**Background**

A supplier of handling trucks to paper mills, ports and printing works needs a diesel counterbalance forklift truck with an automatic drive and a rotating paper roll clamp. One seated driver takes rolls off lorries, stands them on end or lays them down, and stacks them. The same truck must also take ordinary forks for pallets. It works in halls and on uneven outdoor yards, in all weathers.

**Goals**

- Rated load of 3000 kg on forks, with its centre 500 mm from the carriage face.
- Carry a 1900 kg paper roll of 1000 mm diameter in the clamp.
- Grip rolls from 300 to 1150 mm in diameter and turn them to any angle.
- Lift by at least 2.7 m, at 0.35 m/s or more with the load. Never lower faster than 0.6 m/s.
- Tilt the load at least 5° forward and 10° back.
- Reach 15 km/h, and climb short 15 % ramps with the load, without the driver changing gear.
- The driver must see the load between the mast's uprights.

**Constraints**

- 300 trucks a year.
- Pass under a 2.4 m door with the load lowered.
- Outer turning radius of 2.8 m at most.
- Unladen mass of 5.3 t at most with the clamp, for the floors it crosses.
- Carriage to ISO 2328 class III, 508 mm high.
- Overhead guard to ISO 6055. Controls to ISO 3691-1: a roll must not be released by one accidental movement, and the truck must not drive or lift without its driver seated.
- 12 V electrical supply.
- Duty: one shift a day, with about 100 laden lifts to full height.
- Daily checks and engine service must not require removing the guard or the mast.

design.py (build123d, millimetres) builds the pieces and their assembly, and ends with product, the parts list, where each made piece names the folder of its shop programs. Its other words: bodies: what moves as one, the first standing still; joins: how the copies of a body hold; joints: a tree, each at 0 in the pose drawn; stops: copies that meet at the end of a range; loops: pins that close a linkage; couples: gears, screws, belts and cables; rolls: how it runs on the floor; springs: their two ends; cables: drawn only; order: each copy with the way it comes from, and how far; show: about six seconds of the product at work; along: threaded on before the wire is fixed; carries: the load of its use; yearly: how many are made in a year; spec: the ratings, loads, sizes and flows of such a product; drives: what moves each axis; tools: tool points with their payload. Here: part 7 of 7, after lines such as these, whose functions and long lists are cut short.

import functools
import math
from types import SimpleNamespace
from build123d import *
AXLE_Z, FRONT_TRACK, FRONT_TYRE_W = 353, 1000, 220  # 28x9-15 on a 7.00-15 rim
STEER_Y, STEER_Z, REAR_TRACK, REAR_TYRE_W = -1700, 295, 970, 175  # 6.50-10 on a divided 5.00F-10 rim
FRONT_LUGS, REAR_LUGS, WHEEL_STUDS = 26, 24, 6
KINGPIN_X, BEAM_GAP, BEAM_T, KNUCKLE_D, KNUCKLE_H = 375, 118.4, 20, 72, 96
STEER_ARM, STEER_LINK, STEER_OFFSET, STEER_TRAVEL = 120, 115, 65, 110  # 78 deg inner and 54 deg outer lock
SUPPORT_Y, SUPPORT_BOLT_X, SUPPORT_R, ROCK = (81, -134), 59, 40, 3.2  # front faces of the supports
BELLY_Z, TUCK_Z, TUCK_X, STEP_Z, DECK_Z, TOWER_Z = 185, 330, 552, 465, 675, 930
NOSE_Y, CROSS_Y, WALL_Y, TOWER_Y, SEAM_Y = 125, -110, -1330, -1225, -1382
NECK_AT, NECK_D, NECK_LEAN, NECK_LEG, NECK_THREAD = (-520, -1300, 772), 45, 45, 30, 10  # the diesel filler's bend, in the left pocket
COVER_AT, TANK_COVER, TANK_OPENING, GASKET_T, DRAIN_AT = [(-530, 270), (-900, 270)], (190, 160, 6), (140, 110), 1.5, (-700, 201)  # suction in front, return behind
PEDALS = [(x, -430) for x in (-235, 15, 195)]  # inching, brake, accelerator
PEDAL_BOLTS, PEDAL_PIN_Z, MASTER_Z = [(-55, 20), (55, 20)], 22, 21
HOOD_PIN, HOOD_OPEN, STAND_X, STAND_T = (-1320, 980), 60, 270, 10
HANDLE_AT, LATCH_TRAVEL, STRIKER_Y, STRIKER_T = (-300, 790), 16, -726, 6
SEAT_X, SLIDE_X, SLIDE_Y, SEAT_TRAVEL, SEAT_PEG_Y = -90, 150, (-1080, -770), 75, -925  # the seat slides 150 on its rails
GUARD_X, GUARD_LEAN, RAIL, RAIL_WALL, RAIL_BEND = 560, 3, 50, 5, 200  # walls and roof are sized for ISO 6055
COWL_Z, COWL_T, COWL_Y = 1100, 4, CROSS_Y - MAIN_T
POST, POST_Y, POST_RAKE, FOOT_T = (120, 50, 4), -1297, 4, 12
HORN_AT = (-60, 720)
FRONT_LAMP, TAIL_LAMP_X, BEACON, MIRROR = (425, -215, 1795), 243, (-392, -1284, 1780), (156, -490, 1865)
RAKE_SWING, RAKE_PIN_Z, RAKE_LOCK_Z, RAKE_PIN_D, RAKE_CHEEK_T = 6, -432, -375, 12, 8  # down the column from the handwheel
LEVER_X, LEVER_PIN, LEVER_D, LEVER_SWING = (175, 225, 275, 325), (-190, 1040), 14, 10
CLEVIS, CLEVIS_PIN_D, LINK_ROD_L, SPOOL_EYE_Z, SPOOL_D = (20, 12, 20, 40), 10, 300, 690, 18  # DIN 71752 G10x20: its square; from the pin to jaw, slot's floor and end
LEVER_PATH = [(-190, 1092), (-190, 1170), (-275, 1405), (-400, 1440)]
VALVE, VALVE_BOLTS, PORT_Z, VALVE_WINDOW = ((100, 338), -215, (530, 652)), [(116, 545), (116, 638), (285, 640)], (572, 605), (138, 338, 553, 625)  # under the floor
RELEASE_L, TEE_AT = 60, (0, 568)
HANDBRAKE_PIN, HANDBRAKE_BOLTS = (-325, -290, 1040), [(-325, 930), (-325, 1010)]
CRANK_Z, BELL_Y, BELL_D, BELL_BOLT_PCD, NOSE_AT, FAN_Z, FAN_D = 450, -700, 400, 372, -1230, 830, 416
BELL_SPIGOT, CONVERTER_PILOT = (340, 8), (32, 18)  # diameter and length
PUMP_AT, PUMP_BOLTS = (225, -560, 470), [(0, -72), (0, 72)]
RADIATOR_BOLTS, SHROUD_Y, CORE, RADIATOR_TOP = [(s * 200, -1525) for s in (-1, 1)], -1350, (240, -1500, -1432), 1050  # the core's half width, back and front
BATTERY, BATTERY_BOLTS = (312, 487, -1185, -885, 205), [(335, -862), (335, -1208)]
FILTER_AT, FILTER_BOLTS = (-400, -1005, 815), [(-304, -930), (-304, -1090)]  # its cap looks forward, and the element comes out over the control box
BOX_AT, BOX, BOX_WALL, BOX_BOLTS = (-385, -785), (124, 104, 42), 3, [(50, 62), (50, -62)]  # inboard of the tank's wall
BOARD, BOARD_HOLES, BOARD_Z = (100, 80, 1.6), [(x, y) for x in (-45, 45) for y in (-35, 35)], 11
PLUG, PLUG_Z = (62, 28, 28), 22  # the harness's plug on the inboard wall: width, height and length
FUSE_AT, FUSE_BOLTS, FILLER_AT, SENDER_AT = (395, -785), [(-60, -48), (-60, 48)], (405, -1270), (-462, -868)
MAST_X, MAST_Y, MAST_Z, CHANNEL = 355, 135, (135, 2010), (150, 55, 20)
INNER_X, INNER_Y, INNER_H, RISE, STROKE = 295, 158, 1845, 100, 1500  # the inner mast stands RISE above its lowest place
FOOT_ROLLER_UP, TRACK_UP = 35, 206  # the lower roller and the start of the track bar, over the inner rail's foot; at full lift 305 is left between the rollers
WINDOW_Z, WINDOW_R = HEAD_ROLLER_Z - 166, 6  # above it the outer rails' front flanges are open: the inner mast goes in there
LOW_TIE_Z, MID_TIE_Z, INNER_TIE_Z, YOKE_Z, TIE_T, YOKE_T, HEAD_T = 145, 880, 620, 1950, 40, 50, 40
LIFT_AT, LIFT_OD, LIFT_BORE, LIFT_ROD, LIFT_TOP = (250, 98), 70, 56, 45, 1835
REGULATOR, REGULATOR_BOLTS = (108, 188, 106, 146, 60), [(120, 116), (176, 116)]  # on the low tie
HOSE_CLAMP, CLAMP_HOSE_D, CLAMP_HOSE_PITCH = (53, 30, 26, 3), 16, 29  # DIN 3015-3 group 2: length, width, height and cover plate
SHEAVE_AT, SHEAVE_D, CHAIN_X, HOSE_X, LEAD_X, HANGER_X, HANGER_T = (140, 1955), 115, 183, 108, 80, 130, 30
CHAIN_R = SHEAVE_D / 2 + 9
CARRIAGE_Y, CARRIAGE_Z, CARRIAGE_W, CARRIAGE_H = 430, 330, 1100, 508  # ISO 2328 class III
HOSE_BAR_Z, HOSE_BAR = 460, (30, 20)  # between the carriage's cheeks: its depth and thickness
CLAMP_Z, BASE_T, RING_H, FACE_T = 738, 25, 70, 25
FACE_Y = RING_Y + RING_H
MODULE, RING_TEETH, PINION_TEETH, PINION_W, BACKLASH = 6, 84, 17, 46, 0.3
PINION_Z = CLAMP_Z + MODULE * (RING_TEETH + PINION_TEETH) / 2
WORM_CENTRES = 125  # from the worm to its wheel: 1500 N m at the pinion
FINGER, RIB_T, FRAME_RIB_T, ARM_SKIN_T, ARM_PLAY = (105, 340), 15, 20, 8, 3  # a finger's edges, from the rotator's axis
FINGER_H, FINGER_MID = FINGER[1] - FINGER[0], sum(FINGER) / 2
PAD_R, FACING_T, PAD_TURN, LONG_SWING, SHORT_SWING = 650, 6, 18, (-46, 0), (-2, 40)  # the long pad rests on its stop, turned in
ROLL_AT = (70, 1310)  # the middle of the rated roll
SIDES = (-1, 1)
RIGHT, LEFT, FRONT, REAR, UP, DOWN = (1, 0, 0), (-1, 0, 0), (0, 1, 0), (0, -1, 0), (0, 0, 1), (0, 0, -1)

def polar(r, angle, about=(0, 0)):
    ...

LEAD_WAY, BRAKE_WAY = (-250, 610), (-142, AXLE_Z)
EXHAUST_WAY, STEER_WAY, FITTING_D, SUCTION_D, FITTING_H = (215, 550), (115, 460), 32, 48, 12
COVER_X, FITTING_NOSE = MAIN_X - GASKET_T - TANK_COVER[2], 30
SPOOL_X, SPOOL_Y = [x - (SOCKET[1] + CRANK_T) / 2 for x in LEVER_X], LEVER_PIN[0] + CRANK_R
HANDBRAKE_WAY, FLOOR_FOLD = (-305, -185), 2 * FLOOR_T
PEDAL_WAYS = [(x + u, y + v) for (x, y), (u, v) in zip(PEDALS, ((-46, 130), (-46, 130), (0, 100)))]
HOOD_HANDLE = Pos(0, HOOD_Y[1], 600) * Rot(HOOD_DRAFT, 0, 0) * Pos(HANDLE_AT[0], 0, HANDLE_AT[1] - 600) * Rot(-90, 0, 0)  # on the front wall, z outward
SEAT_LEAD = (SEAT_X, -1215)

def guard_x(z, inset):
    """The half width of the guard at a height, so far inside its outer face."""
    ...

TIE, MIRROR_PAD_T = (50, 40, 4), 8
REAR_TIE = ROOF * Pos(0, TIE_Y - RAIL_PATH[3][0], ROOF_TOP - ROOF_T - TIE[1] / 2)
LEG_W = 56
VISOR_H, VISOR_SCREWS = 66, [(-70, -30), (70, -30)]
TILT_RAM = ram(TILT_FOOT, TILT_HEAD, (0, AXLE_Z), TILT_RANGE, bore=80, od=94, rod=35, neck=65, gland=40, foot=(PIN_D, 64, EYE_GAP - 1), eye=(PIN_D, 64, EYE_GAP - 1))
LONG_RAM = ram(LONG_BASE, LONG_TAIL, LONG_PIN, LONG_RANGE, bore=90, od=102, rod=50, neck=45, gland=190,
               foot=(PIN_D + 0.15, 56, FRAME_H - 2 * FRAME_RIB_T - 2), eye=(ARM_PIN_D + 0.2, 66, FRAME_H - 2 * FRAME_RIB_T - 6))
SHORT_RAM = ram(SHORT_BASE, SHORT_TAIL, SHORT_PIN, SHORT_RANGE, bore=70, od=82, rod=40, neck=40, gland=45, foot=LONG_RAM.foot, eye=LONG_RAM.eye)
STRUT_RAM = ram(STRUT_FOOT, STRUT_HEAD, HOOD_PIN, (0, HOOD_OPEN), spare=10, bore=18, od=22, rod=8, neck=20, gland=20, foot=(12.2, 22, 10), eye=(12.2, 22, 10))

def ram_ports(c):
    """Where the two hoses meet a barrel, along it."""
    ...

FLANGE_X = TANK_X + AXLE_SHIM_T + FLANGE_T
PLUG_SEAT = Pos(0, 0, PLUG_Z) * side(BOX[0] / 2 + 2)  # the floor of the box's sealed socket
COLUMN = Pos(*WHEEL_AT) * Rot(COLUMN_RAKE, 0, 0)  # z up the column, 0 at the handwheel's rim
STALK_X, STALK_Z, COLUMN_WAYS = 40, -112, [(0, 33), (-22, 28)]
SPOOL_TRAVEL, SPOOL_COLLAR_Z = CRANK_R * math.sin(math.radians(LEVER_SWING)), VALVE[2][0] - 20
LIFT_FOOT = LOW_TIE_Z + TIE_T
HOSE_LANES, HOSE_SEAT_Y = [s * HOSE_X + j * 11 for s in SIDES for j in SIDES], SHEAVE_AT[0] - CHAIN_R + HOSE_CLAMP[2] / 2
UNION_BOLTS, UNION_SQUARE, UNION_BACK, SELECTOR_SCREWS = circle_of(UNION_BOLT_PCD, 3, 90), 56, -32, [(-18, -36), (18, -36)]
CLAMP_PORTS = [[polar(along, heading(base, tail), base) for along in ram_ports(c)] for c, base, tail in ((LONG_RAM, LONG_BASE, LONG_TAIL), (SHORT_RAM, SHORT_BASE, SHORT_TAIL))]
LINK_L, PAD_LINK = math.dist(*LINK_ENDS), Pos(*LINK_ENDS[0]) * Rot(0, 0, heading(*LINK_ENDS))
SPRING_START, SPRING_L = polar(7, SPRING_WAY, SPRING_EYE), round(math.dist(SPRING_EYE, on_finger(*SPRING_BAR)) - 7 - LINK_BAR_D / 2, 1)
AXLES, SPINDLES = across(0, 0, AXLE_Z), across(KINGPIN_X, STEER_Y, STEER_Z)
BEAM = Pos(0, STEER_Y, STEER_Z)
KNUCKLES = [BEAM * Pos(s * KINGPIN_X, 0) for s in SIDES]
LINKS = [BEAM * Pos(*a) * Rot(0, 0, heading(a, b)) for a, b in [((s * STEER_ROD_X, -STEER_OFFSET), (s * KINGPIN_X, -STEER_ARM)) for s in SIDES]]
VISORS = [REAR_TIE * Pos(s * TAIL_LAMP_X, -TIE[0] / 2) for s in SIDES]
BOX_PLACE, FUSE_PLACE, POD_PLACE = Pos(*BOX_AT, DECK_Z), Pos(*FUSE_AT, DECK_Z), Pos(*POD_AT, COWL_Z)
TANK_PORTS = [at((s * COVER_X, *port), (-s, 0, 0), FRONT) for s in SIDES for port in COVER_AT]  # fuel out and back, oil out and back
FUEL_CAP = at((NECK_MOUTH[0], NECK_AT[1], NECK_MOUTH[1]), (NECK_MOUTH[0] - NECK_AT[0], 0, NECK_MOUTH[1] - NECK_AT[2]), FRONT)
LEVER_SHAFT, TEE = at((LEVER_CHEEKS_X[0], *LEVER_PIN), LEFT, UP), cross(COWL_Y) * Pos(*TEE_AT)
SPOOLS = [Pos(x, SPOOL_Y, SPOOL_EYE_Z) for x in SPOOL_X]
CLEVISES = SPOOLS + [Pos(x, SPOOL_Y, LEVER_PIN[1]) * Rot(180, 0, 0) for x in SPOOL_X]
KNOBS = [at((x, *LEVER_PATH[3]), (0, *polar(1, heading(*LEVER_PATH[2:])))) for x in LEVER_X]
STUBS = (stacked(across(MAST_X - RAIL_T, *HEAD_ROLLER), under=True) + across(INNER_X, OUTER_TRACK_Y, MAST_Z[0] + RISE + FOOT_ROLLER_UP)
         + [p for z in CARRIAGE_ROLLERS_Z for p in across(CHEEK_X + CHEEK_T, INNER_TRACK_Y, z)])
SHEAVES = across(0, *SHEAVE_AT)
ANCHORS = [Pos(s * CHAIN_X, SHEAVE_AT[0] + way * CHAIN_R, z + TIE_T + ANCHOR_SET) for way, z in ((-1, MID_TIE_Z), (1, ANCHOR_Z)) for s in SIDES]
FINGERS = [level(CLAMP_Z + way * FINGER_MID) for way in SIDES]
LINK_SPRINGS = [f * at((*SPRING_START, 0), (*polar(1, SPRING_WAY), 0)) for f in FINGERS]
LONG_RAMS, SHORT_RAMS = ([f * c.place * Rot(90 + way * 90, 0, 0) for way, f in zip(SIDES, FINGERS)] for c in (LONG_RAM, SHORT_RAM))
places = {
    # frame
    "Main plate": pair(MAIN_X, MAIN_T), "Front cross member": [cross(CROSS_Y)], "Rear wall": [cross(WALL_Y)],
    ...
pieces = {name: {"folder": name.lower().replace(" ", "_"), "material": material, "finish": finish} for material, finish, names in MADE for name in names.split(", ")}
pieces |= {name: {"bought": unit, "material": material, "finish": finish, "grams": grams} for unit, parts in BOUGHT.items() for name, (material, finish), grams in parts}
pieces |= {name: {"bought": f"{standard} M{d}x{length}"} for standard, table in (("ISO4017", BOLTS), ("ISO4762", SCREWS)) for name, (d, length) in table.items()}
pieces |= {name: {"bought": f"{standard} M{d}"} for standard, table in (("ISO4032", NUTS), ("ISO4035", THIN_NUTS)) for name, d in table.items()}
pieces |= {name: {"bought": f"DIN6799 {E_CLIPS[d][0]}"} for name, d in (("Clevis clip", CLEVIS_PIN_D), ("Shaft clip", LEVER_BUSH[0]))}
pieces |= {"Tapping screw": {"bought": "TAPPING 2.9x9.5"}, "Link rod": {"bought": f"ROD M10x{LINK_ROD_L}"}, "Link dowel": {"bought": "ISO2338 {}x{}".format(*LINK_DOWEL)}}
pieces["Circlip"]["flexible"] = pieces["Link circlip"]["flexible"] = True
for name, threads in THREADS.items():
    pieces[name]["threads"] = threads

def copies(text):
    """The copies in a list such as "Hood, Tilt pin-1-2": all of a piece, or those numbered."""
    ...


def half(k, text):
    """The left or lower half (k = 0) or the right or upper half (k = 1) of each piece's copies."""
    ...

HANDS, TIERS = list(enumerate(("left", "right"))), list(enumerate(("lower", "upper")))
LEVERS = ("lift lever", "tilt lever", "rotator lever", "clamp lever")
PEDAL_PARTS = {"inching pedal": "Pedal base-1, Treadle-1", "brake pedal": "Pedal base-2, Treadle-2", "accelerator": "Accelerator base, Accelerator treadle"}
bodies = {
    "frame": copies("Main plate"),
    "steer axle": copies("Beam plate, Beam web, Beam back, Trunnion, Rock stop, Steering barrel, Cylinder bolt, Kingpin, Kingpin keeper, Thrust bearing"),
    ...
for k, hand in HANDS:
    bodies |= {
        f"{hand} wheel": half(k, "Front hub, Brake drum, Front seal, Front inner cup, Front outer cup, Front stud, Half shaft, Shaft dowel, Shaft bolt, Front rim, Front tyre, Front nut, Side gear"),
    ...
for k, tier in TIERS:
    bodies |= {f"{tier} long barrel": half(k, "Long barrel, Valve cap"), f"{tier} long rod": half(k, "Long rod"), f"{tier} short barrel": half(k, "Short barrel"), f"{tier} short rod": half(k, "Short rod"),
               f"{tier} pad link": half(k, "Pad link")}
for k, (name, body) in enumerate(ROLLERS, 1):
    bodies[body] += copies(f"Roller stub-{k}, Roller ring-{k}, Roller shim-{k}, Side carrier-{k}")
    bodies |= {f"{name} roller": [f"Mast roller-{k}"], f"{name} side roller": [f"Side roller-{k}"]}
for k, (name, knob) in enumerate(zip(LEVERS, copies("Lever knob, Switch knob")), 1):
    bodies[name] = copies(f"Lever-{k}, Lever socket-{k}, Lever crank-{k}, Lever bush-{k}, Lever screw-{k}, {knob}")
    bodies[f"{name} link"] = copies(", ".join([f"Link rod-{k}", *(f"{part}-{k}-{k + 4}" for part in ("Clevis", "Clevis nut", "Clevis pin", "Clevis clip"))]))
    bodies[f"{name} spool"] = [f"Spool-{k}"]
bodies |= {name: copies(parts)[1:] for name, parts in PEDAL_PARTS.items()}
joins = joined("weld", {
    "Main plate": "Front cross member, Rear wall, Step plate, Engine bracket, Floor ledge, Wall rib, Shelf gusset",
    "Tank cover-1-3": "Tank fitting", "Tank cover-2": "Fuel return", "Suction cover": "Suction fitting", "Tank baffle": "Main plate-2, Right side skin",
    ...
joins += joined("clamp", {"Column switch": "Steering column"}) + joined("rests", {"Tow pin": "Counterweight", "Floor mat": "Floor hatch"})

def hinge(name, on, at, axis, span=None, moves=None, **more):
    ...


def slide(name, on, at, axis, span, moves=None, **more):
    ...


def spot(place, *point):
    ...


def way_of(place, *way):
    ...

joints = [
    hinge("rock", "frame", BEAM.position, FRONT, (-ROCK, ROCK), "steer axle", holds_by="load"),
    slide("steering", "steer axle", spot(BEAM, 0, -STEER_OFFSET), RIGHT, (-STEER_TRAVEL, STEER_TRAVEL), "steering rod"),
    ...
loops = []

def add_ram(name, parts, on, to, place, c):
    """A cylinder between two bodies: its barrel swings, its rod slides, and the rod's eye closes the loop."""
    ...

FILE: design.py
for name, spool, top in zip(LEVERS, SPOOLS, CLEVISES[4:]):
    joints += [hinge(f"{name} link", name, top.position, RIGHT), slide(f"{name} spool", "frame", spool.position, UP, (-SPOOL_TRAVEL, SPOOL_TRAVEL))]
    loops.append({"between": [f"{name} link", f"{name} spool"], "at": list(spool.position), "axis": RIGHT})
add_ram("strut", "tube", "frame", "hood", places["Strut tube"][0], STRUT_RAM)
for k, hand in HANDS:
    link = LINKS[k]
    joints += [
        hinge(f"{hand} wheel", "frame", spot(AXLES[k], 0, 0, FRONT_TRACK / 2), LEFT),
        hinge(f"{hand} knuckle", "steer axle", KNUCKLES[k].position, UP),
        hinge(f"{hand} link", "steering rod", link.position, UP),
        hinge(f"{hand} rear wheel", f"{hand} knuckle", spot(SPINDLES[k], 0, 0, REAR_TRACK / 2 - KINGPIN_X), LEFT),
        hinge(f"{hand} sheave", "inner mast", spot(SHEAVES[k], 0, 0, CHAIN_X), RIGHT),
        hinge(f"{hand} hose pulley", "inner mast", spot(SHEAVES[k], 0, 0, HOSE_X), RIGHT),
        hinge(f"{hand} stalk", "column", places["Stalk"][k].position, way_of(COLUMN, *UP), (-20, 20), holds_by=["Column switch-1", f"Stalk-{k + 1}"])]
    loops.append({"between": [f"{hand} link", f"{hand} knuckle"], "at": spot(link, STEER_LINK, 0), "axis": UP})
    add_ram(f"{hand} tilt", "barrel", "frame", "outer mast", places["Tilt barrel"][k], TILT_RAM)
for k, tier in TIERS:
    add_ram(f"{tier} long", "barrel", "rotator", "long arm", LONG_RAMS[k], LONG_RAM)
    add_ram(f"{tier} short", "barrel", "rotator", "short arm", SHORT_RAMS[k], SHORT_RAM)
    link = FINGERS[k] * PAD_LINK
    joints.append(hinge(f"{tier} pad link", "long pad", link.position, UP))
    loops.append({"between": [f"{tier} pad link", "long arm"], "at": spot(link, LINK_L, 0), "axis": UP, "type": "slot", "along": way_of(link, *RIGHT)})
springs = [{"copy": f"Link spring-{k + 1}", "from": [f"{tier} pad link", spot(LINK_SPRINGS[k], 0, 0, 0)], "to": ["long arm", spot(LINK_SPRINGS[k], 0, 0, SPRING_L)]} for k, tier in TIERS]

stops = [{"joint": joint, "at": angle, "between": copies(pair_)} for joint, angle, pair_ in [
    ("rock", ROCK, "Rock stop-1, Tail deck"), ("rock", -ROCK, "Rock stop-2, Tail deck"),
    *[(f"{arm} pad", angle, f"{arm.title()} pad, {rib} rib-1") for arm, rib, swing in (("long", "Long", LONG_SWING), ("short", "Tip", SHORT_SWING)) for angle in swing],
    *[("steering", s * STEER_TRAVEL, "Steering rod, Steering barrel") for s in SIDES],
    ("lift", -RISE, "Lift rod-1, Lift barrel-1"), ("lift", STROKE - RISE, "Lift rod-1, Lift barrel-1"),
    *[("seat", s * SEAT_TRAVEL, "Seat, Seat rails") for s in SIDES], *[("column", s * RAKE_SWING, "Steering column, Column bracket") for s in SIDES],
    ("latch", 0, "Latch bolt, Hood handle"), ("latch", LATCH_TRAVEL, "Latch bolt, Hood handle"),
    *[(name, s * LEVER_SWING, f"Spool-{k}, Control valve") for k, name in enumerate(LEVERS, 1) for s in SIDES],
    ("hood", 0, "Hood buffer-1, Fuel tank top"), ("hood", HOOD_OPEN, "Strut rod, Strut tube")]]
# Where two cylinders work together, "by" names one and the ratings are those of both; "brake" on a cylinder is its holding valve
drives = [
    *[{"joint": f"{hand} wheel", "by": ["Transmission-1", f"Side gear-{k + 1}"], "rated": 1130, "peak": 3400, "speed": 860, "brake": True} for k, hand in HANDS],  # 157 N m x 16, the converter x 3
    {"joint": "steering", "by": copies("Steering barrel, Steering rod"), "rated": 18000, "peak": 23000, "speed": 75},  # 90 bar
    {"joint": "tilt", "by": copies("Tilt barrel-1, Tilt rod-1"), "rated": 60000, "peak": 70000, "speed": 5, "brake": True},  # 175 bar on the rod side, on a 500 arm
    {"joint": "lift", "by": copies("Lift barrel-1, Lift rod-1"), "rated": 80000, "peak": 86000, "speed": 220, "brake": True},  # 175 bar
    {"joint": "rotator", "by": copies("Worm box, Worm shaft"), "rated": 6000, "peak": 7500, "speed": 30, "brake": True},
    {"joint": "long arm", "by": copies("Long barrel-1, Long rod-1"), "rated": 16500, "peak": 23000, "speed": 15, "brake": True},  # 160 bar, at the worst and the best angle
    {"joint": "short arm", "by": copies("Short barrel-1, Short rod-1"), "rated": 5100, "peak": 6300, "speed": 15, "brake": True},  # 80 bar; shut in, it holds twice that
    {"joint": "fan", "by": copies("Engine, Fan"), "rated": 5, "peak": 10, "speed": 16000},  # by the V-belt, which is drawn as part of the engine
]


# ================================================================ chains, hoses and cables
def cable(d, finish, *runs):
    """A line through corners, given as runs (body, point, ...); each corner is rounded by three diameters, or by what its legs allow."""
    corners = [(body, Vector(point)) for body, *points in runs for point in points]
    legs = [b - a for (_, a), (_, b) in zip(corners, corners[1:])]
    ways = [leg.normalized() for leg in legs]
    needs = [0, *(3.2 * d * math.tan(math.radians(a.get_angle(b)) / 2) for a, b in zip(ways, ways[1:])), 0]
    shares = [min(1, 0.98 * leg.length / (a + b + 1e-6)) for leg, a, b in zip(legs, needs, needs[1:])]
    through = []
    for k, (body, point) in enumerate(corners):
        before, after = max(k - 1, 0), min(k, len(legs) - 1)
        cut = needs[k] * min(shares[before], shares[after])
        through += [[body, list(point + way * run), list(way)] for way, run in ([(ways[before], -cut), (ways[after], cut)] if cut > 0.5 else [(ways[after], 0)])]
    return {"d": d, "finish": finish, "through": through}


def hose(d, *runs):
    return cable(d, "black rubber", *runs)


def on_frame(d, *points, finish="black rubber"):
    return cable(d, finish, ("frame", *points))


def over_sheave(x):
    """The points of a chain or hose that runs forward over the mast's head."""
    y, z = SHEAVE_AT
    return [["inner mast", [x, *polar(CHAIN_R, angle, (y, z))], [0, *polar(1, angle - 90)]] for angle in (180, 135, 90, 45, 0)]


def work_port(spool, k, out=0):
    """The lower (k = 0) or upper work port of a spool, or a point so far before it."""
    return (SPOOL_X[spool], COWL_Y + out, PORT_Z[k])


TANK_PORT_X, UP_Y, DOWN_Y, (SUCTION, RETURN), UNDER_Z = COVER_X - FITTING_H, SHEAVE_AT[0] - CHAIN_R, SHEAVE_AT[0] + CHAIN_R, COVER_AT, 630
LIFT_PORT_Z = LIFT_FOOT + 43
cables = [{"d": 18, "finish": "blackened steel", "through": [["outer mast", spot(ANCHORS[k], 0, 0, 55), UP], *over_sheave(s * CHAIN_X), ["carriage", spot(ANCHORS[k + 2], 0, 0, 55), DOWN]]}
          for k, s in enumerate(SIDES)]  # leaf chains LH1244

# Oil: tank, strainer, pump, valve, return filter and back; the metering unit is fed by the pump's priority port.
# The first spool lifts, and lowers through the flow regulator. The second tilts, and the third turns the rotator.
# The fourth feeds the selector valve, which passes its oil to one arm and shuts off the other. Its upper port opens the arms, through the release valve:
# the lever alone can only grip. The steering hoses run in burst sleeves above the floor.
MOTOR_Z, SELECTOR_Y, HELD_Z = PINION_Z - WORM_CENTRES, CARRIAGE_Y + UNION_BACK - 24, HOSE_BAR_Z + (HOSE_BAR[1] + HOSE_CLAMP[1]) / 2
CLAMP_ENDS = ([[(x, 262, 620), (x, 262, MOTOR_Z), (x, CARRIAGE_Y - 106, MOTOR_Z)] for x in (-140, -118)]
              + [[(x, SELECTOR_Y, 570), (x, SELECTOR_Y, CLAMP_Z - 82)] for x in (-20, 20)])
CLAMP_STARTS = [[work_port(2, 0), work_port(2, 0, 100), (-60, -25, 590)], [work_port(2, 1), work_port(2, 1, 100), (-30, -25, 620)],
                [work_port(3, 0), work_port(3, 0, 122), (160, -3, 590)], [work_port(3, 1, RELEASE_L), work_port(3, 1, 122), (185, -3, 620)]]
for x, start, end in zip(HOSE_LANES, CLAMP_STARTS, CLAMP_ENDS):
    middle = math.copysign(HOSE_X, x)
    held = middle + math.copysign(CLAMP_HOSE_PITCH / 2, x - middle)
    up = hose(CLAMP_HOSE_D, ("frame", *start), ("outer mast", (held, UP_Y, 760), (held, UP_Y, MID_TIE_Z + 80)))
    down = hose(CLAMP_HOSE_D, ("carriage", (held, DOWN_Y, HELD_Z), (held, DOWN_Y, 400), (held, 320, 400), (x, 320, 480), *end))
    cables.append(up | {"through": up["through"] + over_sheave(x) + down["through"]})
for k, (hand, s) in enumerate(zip(("left", "right"), SIDES)):
    place, (rear, front), out = places["Tilt barrel"][k], ram_ports(TILT_RAM), TILT_RAM.od / 2 + 12
    cables += [hose(13, ("frame", work_port(1, 1), work_port(1, 1, 50), (210, -100, 730), (210, -100, 800), (210, -116, 860), (210, -116, 935), (210, -100, 965), (s * 360, -100, 965)),
                    (f"{hand} tilt barrel", spot(place, 130, out, -s * 15), spot(place, rear + 12, out, 0))),
               hose(13, ("frame", work_port(1, 0), work_port(1, 0, 70), (232, -60, 640), (232, -100, 745), (232, -100, 925), (s * 310, -100, 925)),
                    (f"{hand} tilt barrel", spot(place, front, out, -s * 70), spot(place, front, out, -s * 12)))]
# Each of the union's four passages has an upper and a lower outlet: one passage for the cap ends of an arm's two cylinders, which close it, and one for their rod ends.
for (_, tier), way in zip(TIERS, SIDES):
    for name, c, ports, outlets in zip(("long", "short"), (LONG_RAM, SHORT_RAM), CLAMP_PORTS, (((-1, 0), (1, 0)), ((0, 1), (-1, 1)))):
        for (x, y), (s, row) in zip(ports, outlets):
            start, z = (s * 18, FACE_Y + 65), CLAMP_Z + way * (8 + 14 * row)
            cables.append(hose(10, ("rotator", (*start, z), (start[0], FACE_Y + 100 + 20 * row, z), (x, y, z), (x, y, CLAMP_Z + way * FINGER[0])),
                               (f"{tier} {name} barrel", (x, y, CLAMP_Z + way * (FINGER_MID - c.od / 2 - 22)))))
METER = [[spot(COLUMN, x, 0, z) for z in (-610, -700)] for x in (-26, 0, 26)]
cables += [
    hose(19, ("frame", work_port(0, 0), work_port(0, 0, 65), (195, -80, 440), (195, -90, LIFT_PORT_Z)), ("outer mast", (148, 20, LIFT_PORT_Z), (148, REGULATOR[2], LIFT_PORT_Z))),
    *[hose(19, ("outer mast", (x, REGULATOR[3] - 14, LIFT_PORT_Z), (s * 198, REGULATOR[3] - 14, LIFT_PORT_Z), (*polar(LIFT_OD / 2, 90 + s * 70, (s * LIFT_AT[0], LIFT_AT[1])), LIFT_PORT_Z)))
      for s, x in zip(SIDES, REGULATOR)],
    on_frame(48, (TANK_PORT_X, *SUCTION), (PUMP_AT[0], *SUCTION), (PUMP_AT[0], SUCTION[0] + 30, PUMP_AT[2] - 56)),  # a moulded elbow of 38 bore
    on_frame(25, (PUMP_AT[0], -440, PUMP_AT[2] + 56), (PUMP_AT[0], -440, 608), (118, -260, 608), (118, VALVE[1], 608)),
    on_frame(30, (SPOOL_X[-1], VALVE[1], 570), (SPOOL_X[-1], -700, 570), (240, -800, 400), (240, *RETURN), (TANK_PORT_X, *RETURN)),
    hose(13, ("frame", (PUMP_AT[0], -395, 495), (PUMP_AT[0], -300, 495), (190, -205, 515), (-104, -195, 515), (-104, -172, 640), METER[2][1]), ("column", METER[2][0])),
    hose(13, ("column", spot(COLUMN, 42, 0, -560), spot(COLUMN, 85, 0, -560)), ("frame", (-45, -172, 760), (-45, -172, 585), (VALVE[0][0], -180, 585))),
    *[hose(13, ("column", METER[k][0]), ("frame", METER[k][1], (METER[k][1][0], -172, 600 - 20 * k), (-330, -300, 580 - 20 * k), (-330, -1190, 580 - 20 * k), *through,
                *[(s * x, y, z) for x, y, z in ((STEER_WAY[0], -1370, STEER_WAY[1]), (60, -1450, 447), (60, -1790, 447), (STEER_WAY[0], -1885, 447))]),
           ("steer axle", spot(BEAM, s * STEER_WAY[0], -185), spot(BEAM, s * STEER_WAY[0], -STEER_OFFSET - 46)))
      for k, (s, through) in enumerate(((-1, [(-200, -1275, STEER_WAY[1]), (-STEER_WAY[0], -1283, STEER_WAY[1])]),
                                        (1, [(-230, -1280, 335), (205, -1280, 335), (205, -1280, STEER_WAY[1]), (STEER_WAY[0], -1283, STEER_WAY[1])])))],
]

# Brake lines, control cables, coolant, the converter's oil to its cooler, air, fuel and exhaust.
UNDER_PEDAL = [[(x - 16, v, DECK_Z + MASTER_Z), (u, v, DECK_Z + MASTER_Z), (u, v, 645)] for (x, _), (u, v) in zip(PEDALS, PEDAL_WAYS[:2])]
UNDER_PEDAL += [[(PEDALS[2][0], PEDALS[2][1] + 66, DECK_Z + 14), (*PEDAL_WAYS[2], DECK_Z + 14), (*PEDAL_WAYS[2], UNDER_Z)]]
cables += [
    on_frame(9, *UNDER_PEDAL[1], (-15, -205, 645), (0, -205, TEE_AT[1] - 24), spot(TEE, 0, -24, 16)),  # a hose from the master cylinder to the tee
    *[on_frame(5, spot(TEE, s * 16, -24, 8), spot(TEE, s * 60, -24, 8), (s * 60, COWL_Y - 8, 515), (s * 290, COWL_Y - 8, 515), (s * 300, BRAKE_WAY[0], AXLE_Z + 6), (s * FLANGE_X, BRAKE_WAY[0], AXLE_Z + 6),
               finish="copper") for s in SIDES],
    *[on_frame(7, (HANDBRAKE_PIN[0], -185, 950), (HANDBRAKE_PIN[0], -185, 860), (*HANDBRAKE_WAY, 740), (*HANDBRAKE_WAY, 480), *over, (s * 315, BRAKE_WAY[0], AXLE_Z - 4), (s * FLANGE_X, BRAKE_WAY[0], AXLE_Z - 4))
      for s, over in ((-1, []), (1, [(270, -205, 480)]))],
    on_frame(9, *UNDER_PEDAL[0], (-270, -330, 520), (-190, -400, 520), (-170, -400, 605), (-85, -400, 605)),  # to the inching valve
    on_frame(5, *UNDER_PEDAL[2], (160, -520, UNDER_Z), (-175, -560, UNDER_Z), (-175, -815, UNDER_Z)),  # throttle cable
    on_frame(28, (22, NOSE_AT + 5, 880), (222, NOSE_AT + 5, 925), (222, SHROUD_Y, 950)),
    on_frame(28, (-36, NOSE_AT - 33, FAN_Z - 35), (-205, NOSE_AT - 33, 690), (-215, SHROUD_Y, 670)),
    *[on_frame(13, (-145, y, z), (x - 45, y, z), (x - 45, -1195, z), (x - 45, -1195, 380), (x, -1305, 500), (x, -1305, 626), (x, SHROUD_Y, 626)) for x, y, z in ((-150, -470, 300), (-172, -405, 275))],
    on_frame(50, (FILTER_AT[0], FILTER_AT[1] - 165, FILTER_AT[2]), (FILTER_AT[0], -1255, FILTER_AT[2]), (-162, -1255, 792), (-162, -1200, 792)),  # moulded
    on_frame(10, (-TANK_PORT_X, *SUCTION), (-280, *SUCTION), (-260, -800, 400), (-260, -960, 590), (-200, -960, 590)),
    on_frame(8, (-TANK_PORT_X, *RETURN), (-290, *RETURN), (-280, -1000, 620), (-200, -1000, 620)),
    on_frame(38, (160, -1030, 761), (215, -1030, EXHAUST_WAY[1]), (EXHAUST_WAY[0], -1400, EXHAUST_WAY[1]), (120, -1520, 520), (120, -1722, 505), (120, -1722, 641), finish="stainless steel"),
]

# Supply: one rail of 12 V with negative earth, from the 80 Ah battery and the engine's 45 A alternator.
#   starter, 250 A: red 50 mm2 lead from the battery; the black lead returns from the engine block
#   fuse box, 60 A: red lead from the battery, black lead back to it; the alternator charges through it, on a 60 A fuse of its own
#   all other lines are sheathed and carry their own return
#   interlock board, 5 A: supplied from the fuse box, with a load-dump suppressor across J1. J1 to J4 are wired to the box's sealed socket.
#     It reads the seat switch and the engine's oil pressure switch on J2, and the parking brake, the direction stalk and the key's crank
#     contact on J3, which also sounds the buzzer in the instrument pod. Its four large MOSFETs switch the two direction solenoids (1 A each),
#     the valve's lock solenoid (1 A) and the start relay (0.2 A), the last only while the key is held to crank, the stalk is in neutral and the engine stands
#   start relay in the fuse box: feeds the starter's solenoid
#   key switch in the column switch: cuts the board's supply and the fuel solenoid (1 A), which stops the engine and with it every drive
#   headlamps 2 x 4.6 A, indicators and tail lamps 1.8 A each, beacon 0.5 A, instrument pod and fuel sender 0.3 A: from the fuse box through the column switch
#   horn, 3 A: by its relay, from the button in the handwheel
#   release valve, 1.5 A, and selector valve, 3 A: from the fuse box, each through its own button on the clamp lever
PLUS, MINUS = ((BATTERY[0] + 30, y, DECK_Z + BATTERY[4] - 8) for y in (BATTERY[3] - 35, BATTERY[2] + 35))
FUSE_SIDE, FUSE_X = FUSE_AT[0] - 48, 275
TERMINAL_X, TERMINAL_Y, TERMINAL_Z = 28, (-30, -10, 10, 30), BOARD_Z + BOARD[2] + 6  # J1 to J4 on the board


PLUG_WAYS = [(y, z) for z in (-6, 6) for y in (-26, -18, -10, 10, 18, 26)]


def from_plug(k):
    """From one of the seals in the back of the box's plug."""
    return [spot(BOX_PLACE * PLUG_SEAT, *PLUG_WAYS[k], PLUG[2] + out) for out in (0, 25 + 3 * (k % 6))]


def up_post(s, z, y, inset=RAIL + 4):
    return s * guard_x(z, inset), y, z


TO_COWL = [(FUSE_SIDE, -765, 700), (FUSE_X, -765, 700), (FUSE_X, -720, UNDER_Z), (FUSE_X, -440, UNDER_Z), (250, -250, 645), (-60, -235, 645), (-82, -148, 645), (-82, -148, 800), (-30, -140, 860), (-30, -140, 1075)]

LEFT_RUN = [(-250, -700, UNDER_Z), (-250, -420, UNDER_Z), (-175, -330, 645)]
TO_MAST = [*TO_COWL[:4], (346, -260, 610), (346, -150, 505), (346, -90, 505)]
cables += [on_frame(4, *(spot(BOX_PLACE, *p) for p in ((TERMINAL_X, y, TERMINAL_Z), (TERMINAL_X, y, PLUG_Z + 12), (BOX[0] / 2 - 10, y, PLUG_Z + 12)))) for y in TERMINAL_Y]
cables += [
    on_frame(12, Vector(PLUS) - (9, 0, 0), (255, *PLUS[1:]), (255, -860, 590), (185, -860, 590), finish="red plastic"),
    on_frame(12, Vector(MINUS) - (9, 0, 0), (280, *MINUS[1:]), (280, -935, 730), (280, -925, 520), (215, -925, 520), finish="black plastic"),
    on_frame(7, Vector(PLUS) + (0, 9, 0), (PLUS[0], -850, PLUS[2]), (375, -810, 830), (375, -810, DECK_Z + 62), finish="red plastic"),
    on_frame(7, Vector(MINUS) + (9, 0, 0), (420, *MINUS[1:]), (420, -810, MINUS[2]), (420, -810, DECK_Z + 62), finish="black plastic"),
    on_frame(7, (217, -1170, 660), (282, -1170, 660), (282, -1150, 705), (302, -1100, 705), (302, -828, 705), (FUSE_SIDE, -828, 705), finish="red plastic"),  # alternator
    on_frame(5, (FUSE_SIDE, -780, 688), (FUSE_X - 12, -780, 688), (240, -810, 590), (185, -810, 590)),  # start relay to starter solenoid
    on_frame(5, *from_plug(10), (-230, -748, 708), (230, -748, 708), (FUSE_X, -778, 728), (FUSE_SIDE, -778, 728)),  # J4 to the start relay
    on_frame(5, *from_plug(1), (-235, -795, 660), (-225, -795, 490), (-135, -800, 490)),  # J2 to the oil pressure switch
    hose(6, ("frame", *from_plug(5), *LEFT_RUN, (-120, -195, 645), (-120, -150, 645), (-120, -146, 720), (-200, -146, 860), (-200, -240, 1000)),
         ("column", spot(COLUMN, -40, 36, -345), spot(COLUMN, *COLUMN_WAYS[1], -230), spot(COLUMN, *COLUMN_WAYS[1], STALK_Z - 16))),  # J3 to the direction stalk and the key
    on_frame(5, *from_plug(8), *LEFT_RUN, (-90, -200, 645), (-91, -143, 645), (-91, -143, 800), *TO_COWL[-2:-1], (-30, -165, 1040), (-70, -180, 1060), (-70, -180, COWL_Z)),  # J3 to the buzzer
    on_frame(5, (*SENDER_AT, DECK_Z + 22), (*SENDER_AT, DECK_Z + 42), (-270, SENDER_AT[1], DECK_Z + 42), (-225, -756, 716), (230, -756, 716), (FUSE_X, -802, 728), (FUSE_SIDE, -802, 728)),
    on_frame(5, *TO_COWL[:6], (-190, -165, 625), (-190, -90, 625), (HORN_AT[0] - 26, CROSS_Y + 10, HORN_AT[1] - 70)),
    cable(4, "black rubber", ("frame", *TO_COWL[:4], (285, -240, 661), (285, -170, 661), (285, -140, 800), (345, -140, 860), (345, -170, 1060), (LEVER_X[3] + 17, LEVER_PIN[0], 1080)),
          ("clamp lever", *[(LEVER_X[3] + x, y, z) for x, (y, z) in zip((17, 10, 10), ((LEVER_PIN[0], 1125), *LEVER_PATH[1:3]))], Vector(spot(KNOBS[3], 0, 0, -25)) + Vector(10, 0, 0))),
    on_frame(6, *from_plug(11), (-230, -740, 700), (230, -740, 700), (FUSE_X, -790, 720), (FUSE_SIDE, -790, 720)),
    cable(5, "black rubber", ("frame", *from_plug(0), (-265, -860, 690), (-265, -1200, 690), (-235, -1305, 730), (-225, -1305, 900)),
          ("hood", (-215, -1280, 970), (SEAT_X, -1260, 965), (*SEAT_LEAD, 965), (*SEAT_LEAD, 1018)), ("seat", (SEAT_X, -1094, 1040))),
    on_frame(6, *from_plug(4), *LEFT_RUN, (-175, -146, 645), (-175, -142, 790), (-235, -140, 850), (-235, -140, 990), (-307, -140, 990)),
    *[on_frame(6, *from_plug(k), (-235, -700, UNDER_Z), (-150, -520, 620), (-120, -195, 615), *end)
      for k, end in ((2, [(-40, -205, 608), (-40, -235, 608)]), (3, [(40, -195, 608), (40, -235, 608)]), (9, [(-30, -192, 620), (20, -165, VALVE[2][1] - 30), (VALVE[0][0] - 45, -165, VALVE[2][1] - 30)]))],  # J4 to the solenoids
    on_frame(5, *TO_MAST, (355, -86, 660), (SPOOL_X[3] + 18, COWL_Y + 39, PORT_Z[1] + 55)),  # to the release valve's coil
    on_frame(5, (FUSE_SIDE, -810, 700), (FUSE_X, -810, 700), (230, -750, 685), (-150, -750, 685), (-140, -790, 645), (-140, -815, 645)),
    on_frame(8, *TO_COWL[:-1], (-30, -150, 1050), (-70, -180, 1060), (-70, -180, COWL_Z)),
    hose(8, ("frame", *TO_COWL[:-1], (-60, -240, 1000)), ("column", spot(COLUMN, 40, 36, -345), spot(COLUMN, *COLUMN_WAYS[0], -230), spot(COLUMN, *COLUMN_WAYS[0], STALK_Z - 16))),
]
up = hose(6, ("frame", *TO_MAST, (300, -30, 520), (130, 0, 570)), ("outer mast", (LEAD_X - 5, UP_Y, 760), (LEAD_X - 5, UP_Y, MID_TIE_Z + 80)))
down = hose(6, ("carriage", (LEAD_X - 5, DOWN_Y, HELD_Z), (LEAD_X - 5, DOWN_Y, 400), (LEAD_X - 5, 290, 400), (LEAD_X, 290, 520), (LEAD_X, SELECTOR_Y, 610), (LEAD_X, SELECTOR_Y, CLAMP_Z - 77)))
cables.append(up | {"through": up["through"] + over_sheave(LEAD_X) + down["through"]})  # to the selector valve's coil
for k, s in enumerate(SIDES):
    post = [up_post(s, z, y, LEG_W + 4) for z, y in ((1075, -145), (1130, -145))] + [up_post(s, z, y) for z, y in ((1370, -147), (1690, -268))]
    cables += [on_frame(5, *TO_COWL, *post, *end) for end in (
        [spot(places["Headlamp"][k], 0, -62, 76), spot(places["Headlamp"][k], 0, -32, 76)],
        [(s * 440, -335, 1740), (s * 420, -345, 1800), spot(places["Indicator"][k], 0, -75, 58), spot(places["Indicator"][k], 0, -32, 58)])]
    rear = [(FUSE_SIDE, -825, 690), (298, -825, 690), (298, -1240, 690),
            (400, -1310, 760), (440, -1300, 860), (440, -1300, 970), up_post(1, 1010, POST_Y), up_post(1, 2005, POST_Y + 20), spot(REAR_TIE, 400, -TIE[0] / 2 - 24, -24)]
    cables.append(on_frame(5, *rear, spot(VISORS[k], 0, -24, -24), spot(VISORS[k], 0, -24, VISOR_H - 59)))
cables.append(on_frame(5, *rear, spot(REAR_TIE, -400, -TIE[0] / 2 - 24, -24), up_post(-1, 1990, BEACON[1]), up_post(-1, BEACON[2] + 28, BEACON[1]), (BEACON[0] - 37, BEACON[1], BEACON[2] + 28)))


# ================================================================ order of assembly
def put(way, text, travel=2000):
    """A step for each piece of a list; its copies come together."""
    return [{"put": [item] if item[0] == "@" else copies(item), "from": list(way), "travel": travel} for item in text.split(", ")]


def unit(way, text, travel=2000):
    """One step for the parts of a bought unit."""
    return [{"put": copies(text), "from": list(way), "travel": travel}]


def inward(text, travel=600):
    """The left copies from the left, the right ones from the right."""
    return [{"put": half(k, item), "from": list(way), "travel": travel} for item in text.split(", ") for k, way in enumerate((LEFT, RIGHT))]


def axial(text, travel=150, sense=1):
    """Each copy along its own z axis, as bolts and pins go in."""
    steps = {}
    for copy in copies(text):
        name, k = copy.split("-")
        steps.setdefault((name, tuple(round(v, 5) + 0.0 for v in way_of(places[name][int(k) - 1], 0, 0, sense))), []).append(copy)
    return [{"put": names, "from": list(way), "travel": travel} for (_, way), names in steps.items()]


def singly(steps):
    """The same steps, one copy at a time."""
    return [step | {"put": [copy]} for step in steps for copy in step["put"]]


def aside(name, steps, *path):
    """A group that is built on the bench and comes by a path, given from its place outward."""
    return [{"group": name, "steps": steps}, {"put": [f"@{name}"], "path": [list(move) for move in path]}]


def on_side(k, text):
    return ", ".join(half(k, text))


def hub(k, end, more):
    """A hub with its studs, bearings and seal."""
    out, back = (LEFT, RIGHT)[k], (RIGHT, LEFT)[k]
    studs = "-".join([f"{end} stud", *[str(WHEEL_STUDS * k + i + 1) for i in range(WHEEL_STUDS)]])
    steps = (put(out, on_side(k, f"{end} hub")) + put(back, on_side(k, more) + ", " + studs if more else studs, 250) + unit(back, on_side(k, f"{end} inner cone, {end} inner cup"), 250)
             + put(back, on_side(k, f"{end} seal"), 250))
    return (aside(f"{HANDS[k][1]} {end.lower()} hub", steps, Vector(out) * 300) + unit(out, on_side(k, f"{end} outer cone, {end} outer cup"), 150)
            + put(out, on_side(k, f"{end} lock nut"), 100))


def knuckle(k):
    n = k + 1
    steps = put(UP, f"Knuckle-{n}") + put(DOWN, f"King bush-{2 * n - 1}", 100) + put(UP, f"King bush-{2 * n}, Link bush-{2 * n}", 100) + axial(f"Grease nipple-{4 + n}", 30)
    return aside(f"{HANDS[k][1]} knuckle", steps, Vector((LEFT, RIGHT)[k]) * 200)


def rollers(*numbers):
    """Stubs with their rollers, shims and side rollers."""
    steps = []
    for k in numbers:
        out = way_of(STUBS[k - 1], *UP)
        steps += put(out, f"Roller stub-{k}", 100) + unit(out, f"Roller ring-{k}, Mast roller-{k}", 100) + put(out, f"Roller shim-{k}", 100) + unit(out, f"Side carrier-{k}, Side roller-{k}", 100)
    return steps


def pad(k, name, on_back, last=()):
    """A pad with its lugs, bushes and facing."""
    toward, away = ((LEFT, RIGHT), (RIGHT, LEFT))[k]
    bushes = [step for copy, way in zip(half(k, "Pad bush"), (DOWN, UP) * 2) for step in put(way, copy, 30)]
    return put(UP, f"{name} pad") + put(away, f"{on_side(k, 'Pad lug')}, {on_back}", 100) + bushes + put(toward, f"{name} facing", 100) + put(away, on_side(k, "Pad shim"), 100) + list(last)


def from_outside(text, travel=260):
    """The lower finger's copies from below, the upper one's from above."""
    return [{"put": half(k, item), "from": list(way), "travel": travel} for item in text.split(", ") for k, way in enumerate((DOWN, UP))]


def tank_port(k, name, cover, fitting, element=None):
    """A cover with its fitting, element and gasket."""
    inboard = Vector(way_of(TANK_PORTS[k], *UP))
    steps = put(UP, cover) + put(inboard, fitting, 60) + put(-inboard, ", ".join(filter(None, (element, f"Tank gasket-{k + 1}"))), 220)
    return aside(f"{name} cover", steps, inboard * 260, (0, 0, 800))


def lever(k):
    """A socket with its crank and bush; it comes up through the cowl's slot."""
    return aside(f"lever {k}", put(UP, f"Lever socket-{k}") + put(LEFT, f"Lever crank-{k}", 30) + put(RIGHT, f"Lever bush-{k}", 30), (0, 0, -200))


def clevis_pin(k):
    return [{"put": [f"Clevis pin-{k}"], "path": [[CLEVIS[0] + 4, 0, 0], [0, 0, 30 if k <= 4 else -70], [0, -100, 0]]}] + put(REAR, f"Clevis clip-{k}", 25)


frame = (put(UP, "Rear wall") + put(FRONT, "Main plate", 100) + put(UP, "Front cross member", 400) + put(REAR, "Tail plate", 100) + put(DOWN, "Tail deck", 300) + put(REAR, "Tail end", 100)
         + put(UP, "Wall rib, Radiator shelf, Engine bracket, Shelf gusset, Floor ledge, Hood stand, Strut lug", 450) + put(REAR, "Weight horn", 200)
         + put(LEFT, "Left fender, Left side skin", 300) + put(RIGHT, "Right fender, Right side skin", 300)
         + put(UP, "Tank baffle, Step plate, Step wall, Fuel tank top, Oil tank top, Left pocket, Right pocket, Filler tray, Pocket tray-1, Filler neck, Pocket tray-2-3, "
                   "Tower, Sill, Tower cap, Step tread, Tilt lug, Lug spacer, Leg stand, Striker", 500)
         + axial("Filler cap") + [{"put": copies("Fuel cap"), "path": [way_of(FUEL_CAP, 0, 0, NECK_THREAD + 2), [-15, 0, 15], [-100, 0, 0]]}]
         + tank_port(0, "fuel suction", "Tank cover-1", "Tank fitting-1", "Strainer") + tank_port(1, "fuel return", "Tank cover-2", "Fuel return")
         + tank_port(2, "oil suction", "Suction cover", "Suction fitting", "Oil strainer") + tank_port(3, "oil return", "Tank cover-3", "Tank fitting-2", "Return filter")
         + axial("Tank bolt, Oil plug-1-2", 60) + axial("Fuel sender", 500) + axial("Horn, Horn bolt", 60))
drive_line = (aside("drive axle", put(UP, "Axle bowl") + inward("Axle tube, Axle flange", 300) + axial("Oil plug-3-4, Breather", 40), (0, 500, 0))
              + [{"put": [f"Axle shim-{k}"], "path": [[0, -245, 0], [s * 400, 0, 0]]} for k, s in enumerate(SIDES, 1)] + singly(axial("Axle washer, Axle bolt", 60))
              + [{"put": copies("Transmission, Side gear"), "path": [[0, -235, 0], [0, 0, 900]]}] + singly(axial("Carrier bolt", 45)) + put(FRONT, "Pump", 60) + singly(axial("Pump bolt", 45))
              + put(UP, "Engine mount", 600) + axial("Mount bolt-1-2", 300) + [{"put": copies("Engine, Fan"), "path": [[0, -CONVERTER_PILOT[1] - 4, 0], [0, 0, 900]]}]
              + axial("Mount bolt-3-4", 500) + singly(axial("Bell bolt", 40))
              + inward("Brake", 300) + axial("Brake bolt", 250) + hub(0, "Front", "Brake drum") + hub(1, "Front", "Brake drum") + axial("Shaft dowel") + inward("Half shaft", 650) + axial("Shaft bolt"))
steer_axle = (put(UP, "Beam plate-1, Beam web, Beam back, Beam plate-2, Rock stop", 200) + axial("Trunnion") + unit(RIGHT, "Steering barrel, Steering rod", 800) + axial("Cylinder bolt")
              + put(UP, "Link bush-1-3", 30) + knuckle(0) + knuckle(1) + inward("Thrust bearing", 200) + axial("Kingpin, Kingpin keeper", 200)
              + put(REAR, "Steering link", 200) + put(UP, "Link pin", 150) + put(DOWN, "Link circlip", 20) + axial("Grease nipple-1-2-3-4", 30)
              + hub(0, "Rear", "") + hub(1, "Rear", "") + put(FRONT, "Support bush-1, Axle support-1", 100) + put(REAR, "Support bush-2, Axle support-2", 100))
valves = ([{"put": copies("Control valve, Spool"), "path": [[-15, 0, 0], [0, 0, 400]]}] + axial("Valve bolt", 60) + put(FRONT, "Release valve", 150) + axial("Release screw")
          + axial("Brake tee, Tee bolt", 40) + put(UP, "Clevis-1-2-3-4", 100) + [step for k in range(1, 5) for step in clevis_pin(k)])
floor = put(UP, "Floor plate") + axial("Floor grommet") + [step for parts in PEDAL_PARTS.values() for step in unit(UP, parts, 300)] + axial("Pedal bolt, Pedal nut")
engine_bay = (put(REAR, "Radiator, Silencer, Tail pipe", 700) + axial("Shelf bolt", 30) + [{"put": [f"Fan guard-{k}"], "path": [[s * 35, 0, 0], [0, 0, 450]]} for k, s in enumerate(SIDES, 1)]
              + axial("Fan guard screw", 40) + put(UP, "Battery, Fuse box, Control box, Interlock board", 400) + axial("Tapping screw-1-2-3-4", 400)
              + put(UP, "Lid seal, Control lid", 400) + axial("Tapping screw-5-6-7-8, Box screw", 400) + axial("Box plug, Plug screw", 45) + put(UP, "Air filter", 400) + axial("Deck bolt", 400)
              + valves + aside("floor", floor, (0, 0, 500)) + put(UP, "Floor hatch", 500) + axial("Floor bolt") + put(UP, "Floor mat", 500))
links = [step for k in range(1, 5) for step in aside(f"link {k}", put(UP, f"Link rod-{k}") + put(DOWN, f"Clevis nut-{k}", 30) + put(UP, f"Clevis nut-{k + 4}, Clevis-{k + 4}", 30), (0, 0, 100))]
buffers = [step for k, hand in HANDS for step in aside(f"{hand} buffer", put(UP, f"Hood buffer-{k + 1}, Buffer nut-{k + 1}", 40), (0, 0, -100))] + axial("Buffer nut-3-4", 30)
hood = (put(UP, "Hood") + put(DOWN, "Hood arm, Seat plate, Buffer bracket", 400) + axial("Latch plate", 60, -1) + buffers + axial("Hood grommet") + unit(UP, "Seat rails, Seat", 100) + axial("Seat bolt", 400)
        + axial("Belt retractor, Belt buckle, Belt bolt", 100))
guard = (put(UP, "Guard rail-1") + put(RIGHT, "Rear tie, Front tie, Guard rail-2", 200) + put(UP, "Roof", 300) + put(REAR, "Left post, Right post, Visor", 300)
         + axial("Left post sleeve, Right post sleeve", 100, -1) + axial("Post screw", 30)
         + put(DOWN, "Post foot, Leg cap, Left cowl leg, Right cowl leg, Cowl, Lever cheek", 450) + put(FRONT, "Lamp bracket", 300) + put(RIGHT, "Beacon bracket", 150) + axial("Mirror pad", 60, -1) + axial("Rail plug")
         + unit(DOWN, "Headlamp, Headlamp lens", 150) + put(UP, "Indicator", 30) + unit(RIGHT, "Beacon base, Beacon lens", 150) + singly(axial("Lamp bolt", 30))
         + unit(REAR, "Tail lamp, Red lens, Amber lens, White lens", 150) + axial("Tail lamp screw") + unit(DOWN, "Mirror, Mirror glass", 200) + axial("Mirror screw", 30)
         + put(UP, "Instrument pod", 200) + axial("Pod screw", 40) + [step for k in range(1, 5) for step in lever(k)] + put(DOWN, "Lever spacer", 200)
         + axial("Lever shaft", 260) + put(DOWN, "Shaft clip", 30) + unit(REAR, "Column bracket, Steering column, Steering shaft", 400)
         + unit(REAR, "Handbrake base, Handbrake lever", 400) + axial("Control bolt") + axial("Column shroud", 360) + axial("Shroud washer, Shroud screw") + unit(way_of(COLUMN, *UP), "Column switch, Stalk", 150) + axial("Switch screw")
         + unit(way_of(COLUMN, *UP), "Handwheel, Handwheel hub", 150) + axial("Handwheel nut, Horn button") + put(UP, "Lever", 100) + axial("Lever screw", 40) + axial("Lever knob, Switch knob"))
inner_mast = (put(UP, "Inner rail-1") + put(RIGHT, "Inner tie, Inner rail-2", 200) + put(REAR, "Inner head", 200) + put(DOWN, "Sheave hanger", 200) + inward("Track bar", 100) + rollers(3, 4) + put(FRONT, "Lift stop-1-2", 100)
              + put(REAR, "Hose pulley", 200))
for k, hand in HANDS:
    out, back = (LEFT, RIGHT)[k], (RIGHT, LEFT)[k]
    sheave = put(out, on_side(k, "Chain sheave")) + unit(out, on_side(k, "Sheave inner ring, Sheave outer ring"), 60) + put(back, on_side(k, "Sheave spacer"), 30)
    inner_mast += aside(f"{hand} sheave", sheave, (0, -200, 0))
inner_mast += axial("Sheave pin", 136, -1) + inward("Circlip", 30)
carriage = (put(UP, "Carriage bar-1, Carriage post, Carriage bar-2", 200) + put(REAR, "Carriage cheek, Anchor lug, Hose bar", 300)
            + rollers(*range(5, 11)) + inward("Lift stop-3-4", 100) + axial("Anchor lock nut-3-4, Chain anchor-3-4, Anchor nut-3-4") + axial("Hose clamp-3-4, Hose clamp bolt-3-4", 100))
mast = (put(UP, "Left outer rail") + put(RIGHT, "Low tie, Mid tie, Right outer rail", 300) + put(REAR, "Head yoke, Mast foot", 300) + inward("Tilt block, Tilt cheek", 100) + put(FRONT, "Tilt bridge", 100)
        + rollers(1, 2) + axial("Anchor lock nut-1-2, Chain anchor-1-2, Anchor nut-1-2")
        + [step for k in (1, 2) for step in unit(UP, f"Lift barrel-{k}, Lift rod-{k}")] + axial("Barrel bolt, Flow regulator, Regulator bolt, Hose clamp-1-2, Hose clamp bolt-1-2", 100)
        + aside("inner mast", inner_mast, (0, 0, WINDOW_Z + 55.5 - MAST_Z[0] - RISE - FOOT_ROLLER_UP), (0, 400, 0)) + axial("Rod bolt")
        + aside("carriage", carriage, (0, 0, -900)) + put(DOWN, "Mast shell-1-2", 100))
LINK_WAY = Vector(way_of(PAD_LINK, *LEFT))
long_arm = (put(UP, "Long rib-1, Link bar-1-2, Long inner skin-1, Long outer skin-1, Long rib-2, Arm tie-1-2, Tie sleeve, Long rib-3, Link bar-3-4, Long inner skin-2, Long outer skin-2, Long rib-4", 300)
            + from_outside("Lifting eye-1-2") + axial("Link spring", 300)
            + aside("long pad", pad(0, "Long", "Link lug", put(-LINK_WAY, "Pad link", 60) + put(UP, "Link dowel", 40)), LINK_WAY * 75, (-200, 0, 0)) + from_outside("Long pad pin"))
short_arm = (put(UP, "Short rib-1, Short plate-1, Short skin-1, Short rib-2, Arm tie-3-4, Arm web, Short rib-3, Short plate-2, Short skin-2, Short rib-4", 300)
             + put(LEFT, "Tip rib", 100) + from_outside("Lifting eye-3-4")
             + aside("short pad", pad(1, "Short", "Pad tube, Pad block"), (150, 0, 0)) + from_outside("Short pad pin"))
rams = [step for name, places_ in (("Long", LONG_RAMS), ("Short", SHORT_RAMS)) for k, place in enumerate(places_, 1) for step in unit(way_of(place, *(LEFT if name == "Long" else RIGHT)), f"{name} barrel-{k}, {name} rod-{k}", 900)]
clamp = (put(UP, "Clamp base") + put(REAR, "Centre key, Hook", 100) + put(FRONT, "Gear guard, Pinion guard", 100) + axial("Hook bolt") + unit(REAR, "Worm box, Worm shaft", 200) + axial("Worm bolt")
         + unit(FRONT, "Ring inner, Ring outer", 150) + axial("Ring screw, Pinion, Pinion washer, Pinion bolt") + unit(FRONT, "Union body, Union rotor", 200) + axial("Union bolt")
         + put(REAR, "Selector valve", 100) + axial("Selector screw, Arm relief")
         + aside("clamp frame", put(UP, "Faceplate") + put(FRONT, "Frame rib, Frame cover, Frame skin", 200) + from_outside("Pivot tube-1-2, Pivot tube-3-4")
                 + [step for copy, way in zip(copies("Arm bush"), (DOWN, UP) * 4) for step in put(way, copy, 60)] + axial("Grease nipple-7-8-9-10", 30), (0, 300, 0))
         + axial("Face bolt", 400) + rams + from_outside("Foot pin") + axial("Valve cap", 100)
         + aside("long arm", long_arm, (*polar(300, 39), 0)) + aside("short arm", short_arm, (*polar(300, 150), 0)) + put(RIGHT, "Arm shim-1-2-3-4", 150)
         + [{"put": copies("Arm shim-5-6-7-8"), "path": [[0, -200, 0], [-300, 0, 0]]}] + from_outside("Arm pin-1-2, Arm pin-3-4, Arm pin-5-6, Arm pin-7-8"))
order = (frame + drive_line + aside("steer axle", steer_axle, (0, 0, -400)) + axial("Support bolt", 300) + engine_bay
         + unit(UP, "Strut tube, Strut rod", 400) + axial("Shoulder screw-1", 45) + aside("hood", hood, (0, 0, 500)) + axial("Shoulder screw-2", 45)
         + [{"put": copies("Hinge shim"), "path": [[0, -40, 0], [0, 0, 300]]}]
         + [{"put": [f"Hinge screw-{k}"], "path": [[x, 0, 0], [0, y, 0], [0, 0, -900]]} for k, x, y in ((1, 45, 100), (2, -45, 285))]
         + unit(way_of(HOOD_HANDLE, *UP), "Hood handle, Latch bolt", 100) + axial("Latch screw", 40)
         + aside("counterweight", put(UP, "Counterweight") + [{"put": ["Tow pin-1"], "path": [[0, 0, 170], [0, -200, 0]]}], (0, -900, 0))
         + axial("Weight washer, Weight bolt", 300) + put(UP, "Radiator cover", 100) + axial("Cover bolt")
         + aside("mast", mast, (0, 0, 56), (0, 800, 0)) + put(DOWN, "Mast shell-3-4, Mast cap", 200) + axial("Cap bolt", 200)
         + [step for k in (1, 2) for step in unit(UP, f"Tilt barrel-{k}, Tilt rod-{k}", 1400)] + axial("Tilt pin, Tilt keeper", 200)
         + links + aside("guard", guard, (0, 0, 1500)) + axial("Foot bolt", 200)
         + [{"put": [f"Cowl bolt-{k}"], "path": [[0, -40, 0], [x, 0, 30], [0, -400, 0]]} for k, x in enumerate((-35, 0, 0, 0), 1)] + axial("Leg bolt")
         + [step for k in range(5, 9) for step in clevis_pin(k)]
         + [step for k, way in enumerate((LEFT, RIGHT)) for end in ("Front", "Rear") for step in unit(way, on_side(k, f"{end} rim, {end} tyre"), 400)] + axial("Front nut, Rear nut, Hub cap")
         + aside("clamp", clamp, (0, 0, 18), (0, 400, 0)) + put(DOWN, "Lower hook", 100) + axial("Lower hook bolt"))

product = {
    "name": "3 t diesel forklift truck with rotating paper roll clamp",
    "yearly": 300,
    "pieces": pieces, "bodies": bodies, "joins": joins, "joints": joints, "stops": stops, "loops": loops, "springs": springs, "drives": drives, "cables": cables, "order": order,
    "couples": [{"follows": "carriage", "drive": "lift", "ratio": 1, "cable": True},  # two leaf chains, which double the cylinders' stroke
                {"follows": "pinion", "drive": "rotator", "ratio": -RING_TEETH / PINION_TEETH, "between": ["Pinion-1", "Ring outer-1"]}],
    "rolls": {"along": FRONT, "wheels": [[f"{hand} {wheel}", f"{end} tyre-{k + 1}"] for wheel, end in (("wheel", "Front"), ("rear wheel", "Rear")) for k, hand in HANDS]},
    "tools": [{"on": "Long pad-1", "at": [*ROLL_AT, CLAMP_Z], "payload_kg": 1900}],  # what is left of the 3000 kg on forks with the clamp and a 1000 roll
    "carries": [{"on": ["Long pad-1", "Short pad-1"], "newtons": 18600}, {"on": ["Seat-1"], "newtons": 1000}],
    "spec": {"grams": 4750000, "volts": 12},
    "show": [{"move": {"roll": 500, "long arm": -21, "short arm": 12}, "seconds": 1.4},
             {"move": {"short arm": -8, "short pad": 32, "clamp lever": -8}, "seconds": 1.4},
             {"move": {"long arm": 36, "long pad": -27, "clamp lever": 8}, "seconds": 3.8},
             {"move": {"lift": 800, "tilt": 8, "clamp lever": 0, "lift lever": 8}, "seconds": 1.6},
             {"move": {"rotator": 180, "lift lever": 0, "rotator lever": 8}, "seconds": 1.6},
             {"move": {"roll": 0, "steering": 70, "handwheel": -545, "rotator lever": 0}, "seconds": 1.2}],
}
